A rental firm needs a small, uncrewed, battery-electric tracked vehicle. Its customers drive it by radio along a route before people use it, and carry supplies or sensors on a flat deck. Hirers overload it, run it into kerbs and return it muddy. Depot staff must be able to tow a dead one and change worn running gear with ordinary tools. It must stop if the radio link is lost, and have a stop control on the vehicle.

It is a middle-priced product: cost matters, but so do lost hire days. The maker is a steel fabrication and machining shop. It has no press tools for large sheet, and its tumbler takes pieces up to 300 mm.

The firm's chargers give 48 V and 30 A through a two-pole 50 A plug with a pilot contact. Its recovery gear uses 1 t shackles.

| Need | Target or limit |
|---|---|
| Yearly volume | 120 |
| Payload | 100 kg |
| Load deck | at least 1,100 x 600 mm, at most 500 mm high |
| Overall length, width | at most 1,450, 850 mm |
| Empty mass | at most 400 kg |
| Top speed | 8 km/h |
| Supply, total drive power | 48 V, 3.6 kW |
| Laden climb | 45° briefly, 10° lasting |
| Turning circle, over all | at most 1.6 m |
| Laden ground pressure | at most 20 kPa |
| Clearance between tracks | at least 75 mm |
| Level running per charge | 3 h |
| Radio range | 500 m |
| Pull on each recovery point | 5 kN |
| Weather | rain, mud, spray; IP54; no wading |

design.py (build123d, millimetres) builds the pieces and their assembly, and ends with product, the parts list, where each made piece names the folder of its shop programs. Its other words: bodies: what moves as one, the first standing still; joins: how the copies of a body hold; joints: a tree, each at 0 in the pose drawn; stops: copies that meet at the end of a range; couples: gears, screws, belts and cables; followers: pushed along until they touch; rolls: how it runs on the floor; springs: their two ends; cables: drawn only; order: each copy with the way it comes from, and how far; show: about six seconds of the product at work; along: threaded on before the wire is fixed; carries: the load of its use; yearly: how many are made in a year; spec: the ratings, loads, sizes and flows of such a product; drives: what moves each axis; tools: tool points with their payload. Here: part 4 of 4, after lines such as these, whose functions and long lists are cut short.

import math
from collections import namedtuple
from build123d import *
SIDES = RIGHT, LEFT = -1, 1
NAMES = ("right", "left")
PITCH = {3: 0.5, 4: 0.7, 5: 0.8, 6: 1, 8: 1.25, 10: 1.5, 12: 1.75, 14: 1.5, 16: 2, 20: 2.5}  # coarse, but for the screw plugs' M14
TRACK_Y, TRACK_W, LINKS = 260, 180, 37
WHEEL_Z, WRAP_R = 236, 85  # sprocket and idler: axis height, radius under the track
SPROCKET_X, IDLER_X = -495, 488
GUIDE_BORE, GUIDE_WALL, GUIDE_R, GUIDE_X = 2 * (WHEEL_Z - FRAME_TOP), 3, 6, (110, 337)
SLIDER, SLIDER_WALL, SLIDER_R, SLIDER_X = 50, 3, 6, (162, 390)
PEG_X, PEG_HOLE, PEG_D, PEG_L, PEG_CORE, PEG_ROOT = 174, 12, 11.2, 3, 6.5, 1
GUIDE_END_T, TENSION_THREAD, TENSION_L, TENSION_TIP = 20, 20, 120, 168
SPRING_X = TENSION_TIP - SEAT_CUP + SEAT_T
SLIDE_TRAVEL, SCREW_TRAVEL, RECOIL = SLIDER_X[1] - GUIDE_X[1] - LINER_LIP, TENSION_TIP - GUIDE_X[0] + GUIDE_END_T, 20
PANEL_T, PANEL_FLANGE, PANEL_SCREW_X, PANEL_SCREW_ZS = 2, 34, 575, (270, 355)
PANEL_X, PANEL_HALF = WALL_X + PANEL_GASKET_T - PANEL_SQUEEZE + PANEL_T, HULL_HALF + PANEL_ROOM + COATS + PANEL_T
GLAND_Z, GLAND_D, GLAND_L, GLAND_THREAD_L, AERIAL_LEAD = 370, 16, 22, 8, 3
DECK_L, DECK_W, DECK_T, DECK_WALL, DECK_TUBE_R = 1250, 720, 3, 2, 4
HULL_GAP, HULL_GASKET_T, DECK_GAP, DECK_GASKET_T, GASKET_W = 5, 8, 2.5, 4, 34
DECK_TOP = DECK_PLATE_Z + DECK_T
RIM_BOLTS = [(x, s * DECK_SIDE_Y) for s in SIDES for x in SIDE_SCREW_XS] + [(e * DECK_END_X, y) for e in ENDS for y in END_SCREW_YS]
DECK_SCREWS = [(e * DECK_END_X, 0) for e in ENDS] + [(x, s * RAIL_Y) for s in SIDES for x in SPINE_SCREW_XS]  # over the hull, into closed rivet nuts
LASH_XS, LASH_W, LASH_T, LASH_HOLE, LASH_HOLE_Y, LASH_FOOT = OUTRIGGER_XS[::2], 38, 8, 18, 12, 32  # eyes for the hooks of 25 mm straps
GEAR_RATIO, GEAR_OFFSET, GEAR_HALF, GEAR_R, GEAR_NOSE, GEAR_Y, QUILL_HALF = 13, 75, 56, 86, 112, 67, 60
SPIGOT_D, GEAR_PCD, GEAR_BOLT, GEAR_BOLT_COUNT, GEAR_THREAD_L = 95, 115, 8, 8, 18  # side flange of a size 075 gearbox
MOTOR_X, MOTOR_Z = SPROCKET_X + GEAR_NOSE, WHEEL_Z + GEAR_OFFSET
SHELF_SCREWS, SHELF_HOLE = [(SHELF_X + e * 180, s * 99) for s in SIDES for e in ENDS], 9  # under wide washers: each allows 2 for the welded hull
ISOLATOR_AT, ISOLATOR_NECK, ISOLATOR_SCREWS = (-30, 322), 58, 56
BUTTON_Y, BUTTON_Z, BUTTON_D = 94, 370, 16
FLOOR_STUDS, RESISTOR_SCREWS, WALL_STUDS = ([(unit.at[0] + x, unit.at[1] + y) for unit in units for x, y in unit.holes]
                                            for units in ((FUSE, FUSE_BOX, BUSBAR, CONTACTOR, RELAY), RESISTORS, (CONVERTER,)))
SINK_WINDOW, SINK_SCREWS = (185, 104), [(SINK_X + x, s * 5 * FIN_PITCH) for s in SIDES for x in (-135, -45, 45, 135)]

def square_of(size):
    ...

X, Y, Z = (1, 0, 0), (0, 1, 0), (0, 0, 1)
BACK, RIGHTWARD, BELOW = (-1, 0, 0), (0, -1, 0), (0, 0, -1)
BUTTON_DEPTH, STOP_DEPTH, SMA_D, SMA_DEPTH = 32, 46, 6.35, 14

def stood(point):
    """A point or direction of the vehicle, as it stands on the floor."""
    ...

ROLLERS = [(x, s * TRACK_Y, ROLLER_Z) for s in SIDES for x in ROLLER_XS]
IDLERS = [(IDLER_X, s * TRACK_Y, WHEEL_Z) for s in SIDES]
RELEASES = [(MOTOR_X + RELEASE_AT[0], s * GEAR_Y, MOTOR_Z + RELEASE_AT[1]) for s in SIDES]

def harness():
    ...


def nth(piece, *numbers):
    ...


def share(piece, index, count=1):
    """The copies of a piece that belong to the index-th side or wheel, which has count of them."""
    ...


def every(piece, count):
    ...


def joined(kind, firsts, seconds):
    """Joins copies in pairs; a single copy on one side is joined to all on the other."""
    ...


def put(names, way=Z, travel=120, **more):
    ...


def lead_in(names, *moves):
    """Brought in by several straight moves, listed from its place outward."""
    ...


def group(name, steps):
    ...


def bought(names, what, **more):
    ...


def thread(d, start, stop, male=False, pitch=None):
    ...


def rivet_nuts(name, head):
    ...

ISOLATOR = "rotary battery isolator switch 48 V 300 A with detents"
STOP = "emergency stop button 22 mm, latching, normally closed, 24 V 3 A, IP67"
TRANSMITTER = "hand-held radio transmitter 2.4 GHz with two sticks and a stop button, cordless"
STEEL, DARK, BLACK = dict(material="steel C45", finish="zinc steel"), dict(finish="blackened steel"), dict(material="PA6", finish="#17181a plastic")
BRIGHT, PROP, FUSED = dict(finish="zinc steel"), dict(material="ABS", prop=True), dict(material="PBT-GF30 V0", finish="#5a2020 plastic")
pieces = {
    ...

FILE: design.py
    **bought("Hub key", "parallel key DIN 6885 A 10 x 8 x 45", material="steel C45", finish="steel"),
    **rivet_nuts("Hull rivet nut", HULL_GAP), **rivet_nuts("Deck rivet nut", DECK_GAP),
    **bought("Dowel", "ISO2338 12x24"), **bought("Frame washer, Bush washer", "ISO7089 M12"), **bought("Frame screw, Bush screw", "ISO4762 M12x25", **BRIGHT),
    **bought("Tension screw", "ISO4017 M20x120", **DARK), **bought("Tension nut", "ISO4032 M20", **DARK), **bought("Tie screw", "ISO4762 M8x200", **DARK),
    **bought("Idler washer, Roller washer", "ISO7089 M16"), **bought("Idler screw", "ISO4762 M16x30", **DARK), **bought("Roller nut", "ISO7040 M16"),
    **bought("Motor screw", "ISO4762 M8x25"), **bought("Arm screw", "ISO7380 M8x16"), **bought("Housing screw", "ISO4762 M8x30", **DARK), **bought("Sprocket screw", "ISO4762 M10x30", **DARK),
    **bought("End screw", "ISO4762 M12x30", **BRIGHT), **bought("Bracket screw", "ISO7380 M5x10", **BRIGHT), **bought("Sink screw", "ISO4762 M5x10", **BRIGHT),
    **bought("Bracket nut, Shelf nut, Driver nut", "CLINCH M5"), **bought("Driver screw, Shelf screw, Resistor screw", "ISO4762 M5x12", **BRIGHT), **bought("Standoff", "STANDOFF M3x10"), **bought("Board screw", "ISO7380 M3x8"),
    **bought("Strap screw", "ISO4762 M8x14"), **bought("Floor stud", "STUD M5x25"), **bought("Wall stud", "STUD M5x15"), **bought("Floor nut, Wall nut", "ISO7040 M5"),
    **bought("Shelf washer", "heavy washer DIN 7349 M5, 5.3 x 15 x 2", material="steel DC01", **BRIGHT),
    **bought("Floor spacer", "spacer sleeve 5.3 x 15 x 8", material="aluminium 6061-T6", finish="aluminium"),
    **bought("Panel shim", "self-adhesive shim washer 6.4 x 18 x 2", material="steel DC01", **BRIGHT),
    **bought("Fan screw", "ISO4762 M4x45", **DARK), **bought("Grille screw", "ISO7380 M4x16", **DARK), **bought("Skid washer, Panel washer", "ISO7089 M6"), **bought("Skid screw", "ISO4762 M6x30"),
    **bought("Panel nut, Skid nut", "CLINCH M6"), **bought("Panel screw", "ISO4017 M6x16", **BRIGHT),
    **bought("Isolator screw, Socket screw", "ISO7380 M4x14", **BRIGHT), **bought("Socket nut", "ISO10511 M4"),
    **bought("Deck frame screw", "ISO4762 M8x20"), **bought("Deck washer", "ISO7089 M8"), **bought("Deck screw", "ISO7380 M8x20", **BRIGHT),
    **bought("Rim bolt", "ISO7380 M8x60", **BRIGHT), **bought("Rim nut", "ISO7040 M8"),

    **bought("Battery", "LiFePO4 battery pack 48 V 100 Ah with protection board and thermistors, 250 A peak", material="steel DC01", finish="#3d4a5c paint", grams=42000),
    **bought("Motor driver", "servo driver 48 V, 75 A, 150 A peak, with CAN, encoder input, brake output and chopper", material="aluminium 6063-T6", finish="aluminium", grams=1400),
    **bought("Braking resistor", "aluminium-clad braking resistor 3.3 ohm 200 W, IP65, with thermal cut-out", material="aluminium 6063-T6", finish="aluminium", grams=330),
    **bought("Main fuse", "covered holder with bolt-down fuses 80 V 200 A and 40 A on one inlet", grams=150, **FUSED),
    **bought("Branch fuse box", "covered fuse box 58 V with bolt-down fuses 2 x 80 A and 10 A", grams=200, **FUSED),
    **bought("Minus busbar", "covered busbar terminal block 250 A", grams=190, **BLACK),
    **bought("Contactor", "two-pole DC contactor 48 V 2 x 100 A, coil 24 V 0.4 A, with precharge resistors", grams=430, **BLACK),
    **bought("Charging relay", "sealed DC relay 60 V 50 A, coil 48 V 40 mA, with a normally closed auxiliary contact", grams=120, **BLACK),
    **bought("Converter", "DC-DC converter 48 V to 24 V 5 A", material="aluminium A380", finish="aluminium", grams=290),
    **bought("Fan", "fan 24 V 9 W, 80 x 80 x 25, IP68", grams=130, **BLACK),
    **bought("Fan louvre", "rain louvre for an 80 mm fan, 15 deep, with seal", grams=40, **BLACK),
    **bought("Intake grille", "louvred intake grille 120 x 120 with clip-on front, filter mat and seal, IP54", grams=70, **BLACK),
    **bought("Fan guard", "stamped finger guard for an 80 mm fan", material="steel DC01", finish="chrome"),
    **bought("Radio receiver", "industrial radio receiver 2.4 GHz, 5 V, with a safety stop contact 24 V 3 A", grams=70, **BLACK),
    **bought("Satellite receiver", "GNSS receiver module 5 V", material="aluminium 6063-T6", finish="aluminium", grams=35),
    **bought("Radio antenna", "flexible whip antenna 2.4 GHz on a spring base, sealed SMA bulkhead", grams=30, threads=[thread(SMA_D, (0, 0, 0), (0, 0, -SMA_DEPTH), True, 0.7)], **BLACK),
    **bought("Satellite antenna", "GNSS helix antenna, sealed SMA bulkhead", grams=20, threads=[thread(SMA_D, (0, 0, 0), (0, 0, -SMA_DEPTH), True, 0.7)], **BLACK),
    **bought("Antenna nut", "SMA bulkhead nut 1/4-36", material="brass C360", finish="brass", threads=[thread(SMA_D, (0, 0, 0), (0, 0, 2.5), pitch=0.7)]),
    **bought("Antenna gland", "cable gland M16 x 1.5 with a split insert for two 3 mm leads, IP68", threads=[thread(GLAND_D, (0, 0, 0), (0, 0, -GLAND_THREAD_L), True, 1.5)], **BLACK),
    **bought("Gland nut", "panel nut M16 x 1.5", threads=[thread(GLAND_D, (0, 0, 0), (0, 0, 3), pitch=1.5)], **BLACK),
    **bought("Stop button", STOP, material="PA6", finish="yellow plastic", grams=35, threads=[thread(22, (0, 0, 0), (0, 0, -18), True, 1.5)]),
    **bought("Stop mushroom", STOP, material="PA6", finish="#d0101e plastic", grams=12),
    **bought("Stop button nut", "panel nut M22 x 1.5", threads=[thread(22, (0, 0, 0), (0, 0, 6), pitch=1.5)], **BLACK),
    **bought("Power cable clamp", "self-adhesive nylon cable clamp 30 x 27", **BLACK), **bought("Signal cable clamp", "self-adhesive nylon cable clamp 34 x 7", **BLACK),
    **bought("Isolator", ISOLATOR, material="PC", finish="#d81228 plastic", grams=230,
             threads=[thread(4, (x, y, -PANEL_T), (x, y, -PANEL_T - 14)) for x, y in square_of(ISOLATOR_SCREWS)]),
    **bought("Isolator knob", ISOLATOR, material="PC", finish="#d81228 plastic", grams=25),
    **bought("Battery meter", "snap-in battery meter 48 V with display and two keys", material="ABS", finish="#26282b plastic", grams=25),
    **bought("Charging socket", "two-pole charging socket 50 A with a pilot contact, in a panel frame", grams=70, **BLACK),
    **bought("Push button", "stainless push button 16 mm, 24 V 2 A", material="stainless steel 304", finish="stainless steel", grams=18,
             threads=[thread(BUTTON_D, (0, 0, 0), (0, 0, -15), True, 1)]),
    **bought("Push button nut", "panel nut M16 x 1", material="brass C360", finish="nickel", threads=[thread(BUTTON_D, (0, 0, 0), (0, 0, 3), pitch=1)]),
    **bought("Transmitter", TRANSMITTER, finish="#1d1f23 plastic", grams=900, **PROP), **bought("Transmitter guard", TRANSMITTER, finish="#141517 plastic", grams=110, **PROP),
    **bought("Transmitter stick", TRANSMITTER, finish="#303236 plastic", grams=25, **PROP), **bought("Transmitter switch", TRANSMITTER, finish="chrome", grams=5, **PROP),
    **bought("Transmitter stop", TRANSMITTER, finish="#c0281e plastic", grams=10, **PROP),
}

bodies, joints, stops, couples, followers, springs, drives, joins, order = {"chassis": []}, [], [], [], [], [], [], [], []


def hinge(name, on, at, axis, **more):
    joints.append({"name": name, "type": "hinge", "on": on, "moves": name, "at": stood(at), "axis": stood(axis), **more})


def wheel(kind, name, index, body):
    """Bearings, circlips and seals of a roller or idler: what turns with it, its joins, and its steps on the bench."""
    inner, outer, clips, seals, collars = (share(f"{kind} {part}", index, 2) for part in ("bearing inner", "bearing outer", "circlip", "seal", "collar"))
    shims = share("Roller shim", index, 2) if kind == "Roller" else []
    bodies[name] = [body, *outer, *clips, *seals]
    joins.extend(joined("press", outer + seals, [body]))
    order.append(group(f"{name} unit", [
        {"put": [body]}, put([clips[0]], RIGHTWARD), put([clips[1]], Y), put([inner[0], outer[0]], RIGHTWARD), put(share(f"{kind} axle", index), Y, 220),
        put(share(f"{kind} spacer", index), Y, 220), put([inner[1], outer[1]], Y),
        put([seals[0]], RIGHTWARD), put([seals[1]], Y), put([collars[0]], RIGHTWARD), put([collars[1]], Y),
        *(put([shim], way) for shim, way in zip(shims, (RIGHTWARD, Y)))]))


# Screws in steel and aluminium threads are set with medium thread-locking compound; the tension screws are greased, and have lock nuts.
# Bearing housings and guide liners are packed with grease. The heat sink is bedded on silicone sealant, and the resistors on heat paste.

# ---- the hull is welded (MIG) and coated, with its studs already in; then it takes its rivet nuts and clinch nuts
# Its gaskets, filters and louvres keep out rain, mud and spray; it does not wade above its vents.
# Two fans draw 40 l/s in through the filters in the rear wall, at 2 m/s, past motors, drivers and battery, and blow it out at the slots beside the idlers.
# They run whenever the contactor is closed, so the tracks' spray meets air that comes out at 8 m/s. The 1 kW lost at rated power warms that air by 20 K.
FLOOR, PAN, HULL_SIDES, RAILS, CROSS = ["Floor-1"], ["Drive pan-1"], ["Right hull side-1", "Left hull side-1"], every("Rail", 2), every("Cross member", 2)
HATCH, END_LIPS, FLOOR_NUTS = ["Panel frame-1"], ["Rear lip-1", "End lip-1"], every("Floor nut", len(FLOOR_STUDS))
joins += (joined("weld", RAILS, FLOOR) + joined("weld", every("Rail cap", 2), RAILS) + joined("weld", CROSS * 2, RAILS) + joined("weld", every("End plate", 4), CROSS * 2)
          + joined("weld", PAN + HATCH, FLOOR) + joined("weld", HULL_SIDES, FLOOR) + joined("weld", HULL_SIDES, PAN) + joined("weld", every("Doubler", 2), HULL_SIDES)
          + joined("weld", every("Doubler", 2) + RAILS, PAN) + joined("weld", every("End plate", 4), RAILS)
          + joined("weld", HULL_SIDES, HATCH) + joined("weld", END_LIPS, PAN + HATCH) + joined("weld", END_LIPS * 2, HULL_SIDES)
          + joined("weld", ["Battery tray-1", *every("Battery stop", 2)], FLOOR) + joined("press", every("Floor stud", len(FLOOR_STUDS)), FLOOR)
          + joined("press", every("Wall stud", 2), HULL_SIDES[1:]) + joined("glue", every("Gearbox pad", 2), PAN)
          + joined("crimp", every("Hull rivet nut", 6), HULL_SIDES) + joined("press", every("Panel nut", 4), HULL_SIDES) + joined("snap", ["Drain valve-1"], PAN)
          + joined("snap", every("Floor drain valve", 2), FLOOR)
          + joined("weld", every("Tow eye", 2), PAN) + joined("weld", ["Tow eye-3"], CROSS[1:]))
order += [{"put": FLOOR}, put(every("Floor stud", len(FLOOR_STUDS)), BELOW), put(RAILS, BELOW), put(every("Rail cap", 2), X), put(CROSS, BELOW), put(share("End plate", 0, 2), RIGHTWARD), put(share("End plate", 1, 2), Y),
          put(["Battery tray-1"]), put(every("Battery stop", 2)), put(PAN, BACK), put(HATCH), put(every("Tow eye", 2), BACK), put(["Tow eye-3"], X)]

for k, side in enumerate(SIDES):
    studs = [put(every("Wall stud", 2), Y, 40)] if side == LEFT else []
    order += [group(f"{NAMES[k]} wall", [{"put": [HULL_SIDES[k]]}, *studs, put(share("Doubler", k), (0, -side, 0))]), put([f"@{NAMES[k]} wall"], (0, side, 0))]
order += [put(END_LIPS), put(every("Hull rivet nut", 6)), put(share("Panel nut", 0, 2), Y, 40), put(share("Panel nut", 1, 2), RIGHTWARD, 40),
          put(["Drain valve-1", *every("Floor drain valve", 2)], BELOW, 40), put(["Release plug-1"], RIGHTWARD, 40), put(["Release plug-2"], Y, 40),
          put(every("Intake grille", 2), BACK), put(every("Grille screw", 8), BACK), put(every("Gearbox pad", 2), Z, 280),
          lead_in(["Heat sink-1"], (0, 0, -2), (200, 0, 0), (0, 0, -120)), put(every("Sink screw", len(SINK_SCREWS)), Z, 240),
          put(every("Braking resistor", 2), Z, 240), put(every("Resistor screw", len(RESISTOR_SCREWS)), Z, 240)]

# ---- each gearmotor is lowered into the battery's bay and slid back; it lies on its pad and its torque arm's bush until the shaft takes it up
for k, (side, name) in enumerate(zip(SIDES, NAMES)):
    one, out = lambda piece: f"{piece}-{k + 1}", (0, side, 0)
    order += [
        group(f"{name} gearmotor", [
            {"put": [one("Gearbox"), one("Gearbox output"), one("Gearbox input")]}, put([*map(one, ("Motor stator", "Motor rotor", "Motor brake", "Brake release", "Motor encoder"))], X),
            put(share("Motor screw", k, 4), X, 320), put([one("Torque arm")], out), put(share("Arm screw", k, 4), out)]),
        lead_in([f"@{name} gearmotor"], (0, -side * 10, 0), (0, 0, 80), (500, 0, 0), (0, -side * 30, 0), (0, 0, 200)),
        put([one("Bush washer")], out), put([one("Bush screw")], out)]

# ---- each side's roller frame, fork, wheels and final drive
for k, (side, name) in enumerate(zip(SIDES, NAMES)):
    one = lambda piece: f"{piece}-{k + 1}"
    out, inward, y = (0, side, 0), (0, -side, 0), side * TRACK_Y
    frame, guide, pads, saddles, arms = [one("Roller frame")], [one("Guide")], share("Mounting pad", k, 2), share("Saddle", k, 2), share("Fork arm", k, 2)
    inner, outer = ([one(f"Shaft bearing {part}"), one(f"Sprocket bearing {part}")] for part in ("inner", "outer"))
    clips, liners = nth("Shaft circlip", k + 1, k + 3), share("Guide liner", k, 2)
    joins += (joined("weld", pads + guide + saddles, frame) + joined("weld", [one("Guide end"), *saddles], guide) + joined("weld", [one("Mud cover")], saddles)
              + joined("weld", [one("Stop tube"), one("Slider"), *arms], [one("Fork plate")]) + joined("press", share("Dowel", k, 2), pads)
              + joined("press", share("Skid nut", k, 2), [one("Mud cover")])
              + joined("press", inner, [one("Drive shaft")]) + joined("press", [one("Shaft seal")], [one("Bearing housing")]))

    bodies[f"{name} fork"] = [*map(one, ("Slider", "Fork plate", "Stop tube", "Tie screw", "Recoil spring", "Idler axle", "Idler spacer")), *arms,
                              *(c for piece in ("Idler bearing inner", "Idler collar", "Idler washer", "Idler screw") for c in share(piece, k, 2))]
    bodies[f"{name} sprocket"] = [*map(one, ("Sprocket", "Sprocket hub", "End washer", "End screw", "Drive shaft", "Gearbox circlip", "Gearbox key", "Hub key", "Gearbox output")),
                                  *inner, *clips, *share("Sprocket screw", k, 6)]
    bodies[f"{name} rotor"] = [one("Motor rotor"), one("Gearbox input")]
    hinge(f"{name} sprocket", "chassis", (SPROCKET_X, y, WHEEL_Z), Y)
    hinge(f"{name} rotor", "chassis", (MOTOR_X, side * GEAR_Y, MOTOR_Z), X)
    # A dead vehicle is towed with both brakes released: a 6 mm key reaches each from the side, under the track's top run, once the plug is out.
    bodies[f"{name} brake release"] = [one("Brake release")]
    hinge(f"{name} brake release", "chassis", RELEASES[k], Y, range=[0, 90], holds_by=[one("Brake release"), one("Motor brake")])
    # The screw is set until the top run sags 5 mm between sprocket and skid. The track's pull keeps the spring pack against it; a stone drives the fork back on its spring.
    screw, slide, recoil, backed_off = f"{name} tension screw", f"{name} idler slide", f"{name} recoil", -360 * SCREW_TRAVEL / PITCH[TENSION_THREAD]
    bodies[screw], bodies[recoil] = [one("Tension screw"), one("Tension nut")], [one("Spring seat")]
    joints += [{"name": screw, "type": "screw", "on": "chassis", "moves": screw, "at": stood((GUIDE_X[0], y, WHEEL_Z)), "axis": stood(X), "pitch": PITCH[TENSION_THREAD],
                "range": [backed_off, 0], "comes_out": True, "holds_by": [one("Tension nut"), one("Guide end")]},
               {"name": slide, "type": "slide", "on": "chassis", "moves": f"{name} fork", "at": stood((GUIDE_X[1], y, WHEEL_Z)), "axis": stood(X), "range": [-SLIDE_TRAVEL, 0]},
               {"name": recoil, "type": "slide", "on": f"{name} fork", "moves": recoil, "at": stood((SPRING_X, y, WHEEL_Z)), "axis": stood(X), "range": [0, RECOIL]}]
    followers.append({"joint": slide, "between": [one("Spring seat"), one("Tension screw")], "toward": -1})
    hinge(f"{name} idler", f"{name} fork", IDLERS[k], Y)
    stops += [{"joint": slide, "at": -SLIDE_TRAVEL, "between": [one("Fork plate"), liners[0]]}, {"joint": slide, "at": 0, "between": [one("Idler"), one("Track")]},
              {"joint": recoil, "at": 0, "between": [one("Spring seat"), one("Tie screw")]}, {"joint": recoil, "at": RECOIL, "between": [one("Spring seat"), one("Stop tube")]},
              {"joint": screw, "at": 0, "between": [one("Tension nut"), one("Guide end")]}]
    springs.append({"copy": one("Recoil spring"), "from": [recoil, stood((SPRING_X, y, WHEEL_Z))], "to": [f"{name} fork", stood((SLIDER_X[1], y, WHEEL_Z))]})
    couples += [{"follows": f"{name} rotor", "drive": f"{name} sprocket", "ratio": GEAR_RATIO, "between": [one("Gearbox input"), one("Gearbox output")], "unit": True},
                {"follows": f"{name} idler", "drive": f"{name} sprocket", "between": [one("Idler"), one("Sprocket")], "belt": one("Track")}]
    # 5.73 N m x 13 x 0.92 rated, and three times that at 135 A: a laden turn on the spot on dry concrete, which is brief, takes 189 N m.
    # Above the rated torque each driver counts the winding's heat and reads its thermistor, and eases the current before either would trip.
    # Before a driver does so on a slope, the controller stops both tracks, and keeps up their torque until the brakes have closed.
    drives.append({"joint": f"{name} sprocket", "by": [one("Motor stator"), one("Motor rotor")], "rated": 68, "peak": 205, "speed": round(3000 * 6 / GEAR_RATIO), "brake": True})

    wheel("Idler", f"{name} idler", k, one("Idler"))
    for n in range(4):
        index, roller = 4 * k + n, f"{name} roller {n + 1}"
        wheel("Roller", roller, index, f"Road roller-{index + 1}")
        hinge(roller, "chassis", ROLLERS[index], Y)
        couples.append({"follows": roller, "drive": f"{name} sprocket", "between": [f"Road roller-{index + 1}", one("Sprocket")], "belt": one("Track")})
    ends = lambda piece, e: share(piece, k, 8)[e::2]
    order += [
        group(f"{name} fork unit", [
            {"put": [one("Fork plate")]}, put([one("Stop tube")], BACK), put([one("Slider")], BACK, 240), put(arms, X), put([f"@{name} idler unit"], X, 160),
            *(put([share(piece, k, 2)[e]], way) for piece in ("Idler washer", "Idler screw") for e, way in enumerate((RIGHTWARD, Y))),
            put([one("Recoil spring")], BACK, 260), put([one("Spring seat")], BACK), put([one("Tie screw")], BACK, 240)]),  # a press holds the spring meanwhile
        group(f"{name} guide unit", [{"put": guide}, put([one("Guide end")], BACK)]),
        group(f"{name} cover unit", [{"put": [one("Mud cover")]}, put(share("Skid nut", k, 2), BELOW)]),
        group(f"{name} tension unit", [{"put": [one("Tension screw")]}, put([one("Tension nut")], X)]),
        group(f"{name} undercarriage", [
            {"put": frame}, put(pads, inward), put([f"@{name} guide unit"]), put(saddles), put([f"@{name} cover unit"]), put(share("Dowel", k, 2), inward),
            put([one("Top skid")]), put(share("Skid washer", k, 2)), put(share("Skid screw", k, 2)),
            *(lead_in([half], (0, -s * PEG_L, 0), (300, 0, 0)) for half, s in zip(liners, SIDES)),
            put([f"@{name} fork unit"], X, 340), put([f"@{name} tension unit"], BACK),
            *(put([f"@{name} roller {n + 1} unit"], BELOW, 160) for n in range(4)),
            *(put(ends(piece, e), way, 60) for piece in ("Roller washer", "Roller nut") for e, way in enumerate((RIGHTWARD, Y)))]),  # to 80 N m
        group(f"{name} shaft unit", [
            {"put": [one("Drive shaft")]}, put([inner[0], outer[0]], inward, 160), put([inner[1], outer[1]], out), *(put([clip], inward, 160) for clip in clips)]),
        group(f"{name} final drive", [
            {"put": [one("Bearing housing")]}, put([f"@{name} shaft unit"], inward, 180), put([one("Housing circlip")], inward, 160), put([one("Shaft seal")], out),
            put([one("Gearbox key"), one("Hub key")], X, 80), put([one("Housing O-ring")], inward, 160)]),
        put([f"@{name} final drive"], out, 340), *(put(share(piece, k, GEAR_BOLT_COUNT), out, 220) for piece in ("Housing washer", "Housing screw")),
        lead_in([one("Gearbox circlip")], (-45, 0, 0), (0, 0, 220)), put([one("Sprocket hub")], out, 160), put([one("Sprocket")], out, 140),
        put(share("Sprocket screw", k, 6), out), put([one("End washer")], out), put([one("End screw")], out),
        lead_in([f"@{name} undercarriage"], (0, side * 11, 0), (0, 0, -220)), put(share("Frame washer", k, 8), inward, 40), put(share("Frame screw", k, 8), inward, 60),
        group(f"{name} bracket unit", [{"put": [one("Shelf bracket")]}, put(share("Shelf nut", k, 2), BELOW), put(share("Bracket nut", k, 3), inward, 80)]),
        lead_in([f"@{name} bracket unit"], (480, 0, 0), (0, -side * 45, 0), (0, 0, 200)), put(share("Bracket screw", k, 3), out, 40)]
    joins += joined("press", share("Shelf nut", k, 2) + share("Bracket nut", k, 3), [one("Shelf bracket")])

# ---- electrics; receivers and cable clamps stick on with foam tape
EQUIPMENT, PANEL = ["Shelf-1"], ["Control panel-1"]
RECEIVERS = ["Radio receiver-1", "Satellite receiver-1"]
joins += (joined("press", every("Driver nut", 8) + every("Standoff", 4), EQUIPMENT) + joined("glue", RECEIVERS, EQUIPMENT) + joined("glue", ["Battery mat-1"], ["Battery tray-1"])
          + joined("glue", every("Power cable clamp", 3) + every("Signal cable clamp", 3), HULL_SIDES) + joined("glue", ["Panel gasket-1"], PANEL)
          + joined("snap", ["Battery meter-1"], PANEL) + joined("glue", every("Panel shim", 4), HULL_SIDES))
bodies["isolator"] = ["Isolator knob-1"]
hinge("isolator", "chassis", (PANEL_X, *ISOLATOR_AT), X, range=[0, 90], holds_by=["Isolator knob-1", "Isolator-1"])
order += [
    put(["Stop button-1", "Stop mushroom-1"], BACK), lead_in(["Stop button nut-1"], (48, 0, 0), (0, 0, 150)),
    put(["Antenna gland-1"], BACK), lead_in(["Gland nut-1"], (20, 0, 0), (0, 0, 100)),
    group("shelf unit", [
        {"put": EQUIPMENT}, put(every("Driver nut", 8), BELOW), put(every("Standoff", 4), BELOW),
        put(every("Motor driver", 2)), put(every("Driver screw", 8)), put(["Controller board-1"]), put(every("Board screw", 4)), put(RECEIVERS)]),
    put(["@shelf unit"]), *(put(every(piece, len(SHELF_SCREWS))) for piece in ("Shelf washer", "Shelf screw")), put(every("Floor spacer", len(FLOOR_STUDS)), Z, 240),
    *(lead_in([piece], (0, 0, 50), (0, shift, 0), (0, 0, 180)) for piece, shift in (("Minus busbar-1", 40), ("Contactor-1", 40), ("Charging relay-1", -40))),
    put(["Main fuse-1", "Branch fuse box-1"], Z, 240), put(FLOOR_NUTS, Z, 240),
    lead_in(["Converter-1"], (0, -60, 0), (0, 0, 200)), put(every("Wall nut", 2), RIGHTWARD, 60),
    *(step for k, side in enumerate(SIDES) for step in (
        *(lead_in(share(piece, k), (0, -side * 60, 0), (0, 0, 200)) for piece in ("Fan louvre", "Fan", "Fan guard")), put(share("Fan screw", k, 4), (0, -side, 0), 60))),
    lead_in(every("Power cable clamp", 3), (0, 60, 0), (0, 0, 200)), lead_in(every("Signal cable clamp", 3), (0, -60, 0), (0, 0, 200)),
    put(["Battery mat-1"], Z, 240), put(["Battery-1"], Z, 260), put(every("Battery strap", 2), Z, 260), put(every("Strap screw", 4), Z, 240),
    group("panel unit", [
        {"put": PANEL}, put(["Panel gasket-1"], BACK), put(["Isolator-1", "Isolator knob-1"], BACK), put(every("Isolator screw", 4), X), put(["Battery meter-1", "Charging socket-1", *every("Push button", 2)], X),
        put(every("Socket screw", 2), X), put(every("Socket nut", 2) + every("Push button nut", 2), BACK)]),
    put(share("Panel shim", 0, 2), RIGHTWARD, 30), put(share("Panel shim", 1, 2), Y, 30), put(["@panel unit"], X),
    *(put(share(piece, k, 2), (0, side, 0), 30) for piece in ("Panel washer", "Panel screw") for k, side in enumerate(SIDES)),  # later a spanner reaches these from the front
    *({"put": [track], "in_place": "wound"} for track in every("Track", 2))]

# ---- the deck frame is welded (MIG), dressed flush on top and round at its four corners, drilled and coated; gaskets and pads are self-adhesive
RIMS, DECK_ENDS, SPINES, OUTRIGGERS = every("Deck side", 2), every("Deck end", 2), every("Deck spine", 2), every("Deck outrigger", 6)
DECK_NUTS = every("Deck rivet nut", len(DECK_SCREWS))
HANDSET = ["Transmitter-1", "Transmitter guard-1", *every("Transmitter stick", 2), *every("Transmitter switch", 4), "Transmitter stop-1"]
joins += (joined("weld", DECK_ENDS * 2, RIMS) + joined("weld", DECK_ENDS * 2, SPINES) + joined("weld", OUTRIGGERS, SPINES) + joined("weld", OUTRIGGERS, RIMS) + joined("weld", every("Lashing eye", 4), RIMS)
          + joined("crimp", DECK_NUTS[:2], DECK_ENDS) + joined("crimp", DECK_NUTS[2:], SPINES)
          + joined("glue", ["Hull gasket-1"], HULL_SIDES) + joined("glue", ["Deck gasket-1"], SPINES) + joined("glue", every("Deck pad", 2), RIMS)
          + joined("rests", HANDSET[:1], ["Deck plate-1"]))
order += [
    group("deck frame", [{"put": SPINES[:1]}, put(DECK_ENDS[:1], BACK), put(SPINES[1:], X), put(DECK_ENDS[1:], X), put(OUTRIGGERS[:3], RIGHTWARD), put(OUTRIGGERS[3:], Y),
                         put(RIMS[:1], RIGHTWARD), put(RIMS[1:], Y), put(every("Lashing eye", 4), BELOW), put(DECK_NUTS)]),
    put(["Hull gasket-1"]), put(["@deck frame"]), put(every("Deck frame screw", 6)), put(["Radio antenna-1", "Satellite antenna-1"]), put(every("Antenna nut", 2), BELOW, 30),
    put(every("Deck sleeve", len(RIM_BOLTS))), put(["Deck gasket-1"]), put(every("Deck pad", 2)), put(["Deck plate-1"]),
    put(every("Deck washer", len(RIM_BOLTS + DECK_SCREWS))), put(every("Deck screw", len(DECK_SCREWS))), put(every("Rim bolt", len(RIM_BOLTS))),
    put(every("Rim nut", len(RIM_BOLTS)), BELOW, 20), put(HANDSET)]

product = {
    "name": "Tracked route-proving vehicle, flat-deck build",
    "yearly": 120,
    "pieces": pieces,
    "bodies": bodies,
    "joins": joins,
    "joints": joints,
    "stops": stops,
    "couples": couples,
    "followers": followers,
    "springs": springs,
    "drives": drives,
    "rolls": {"along": stood(X), "wheels": [["right roller 1", "Road roller-1"], ["left roller 1", "Road roller-5"]], "driven_by": "right roller 1"},
    "tools": [{"on": "Deck plate-1", "at": [0, 0, DECK_TOP], "payload_kg": 100}],
    "carries": [{"on": ["Deck plate-1"], "newtons": 1000}],
    "cables": harness(),
    "order": order,
    "show": [{"move": {"isolator": 90}, "seconds": 0.5},
             *({"move": {"right sprocket": turn, "left sprocket": turn}, "seconds": seconds} for turn, seconds in ((360, 1.8), (720, 1.2), (0, 2.5))),
             {"move": {"isolator": 0}, "seconds": 0.5}],
    "spec": {"size": [DECK_W + 2 * LASH_HOLE_Y + LASH_W, DECK_L, None], "grams": 350000, "volts": 48, "watts": 3600,
             "loads": [{"joint": "right sprocket", "newton_metres": 205}, {"on": "Road roller-4", "newtons": 2500, "way": list(Z)},
                       {"on": "Idler-1", "newtons": 6600, "way": stood(BACK)}, {"on": "Sprocket-1", "newtons": 12700, "way": stood(X)},
                       {"on": "Tow eye-1", "newtons": 5000, "way": stood(BACK)}, {"on": "Tow eye-3", "newtons": 5000, "way": stood(X)},
                       {"on": "Lashing eye-1", "newtons": 2000, "way": list(Z)}]},
}
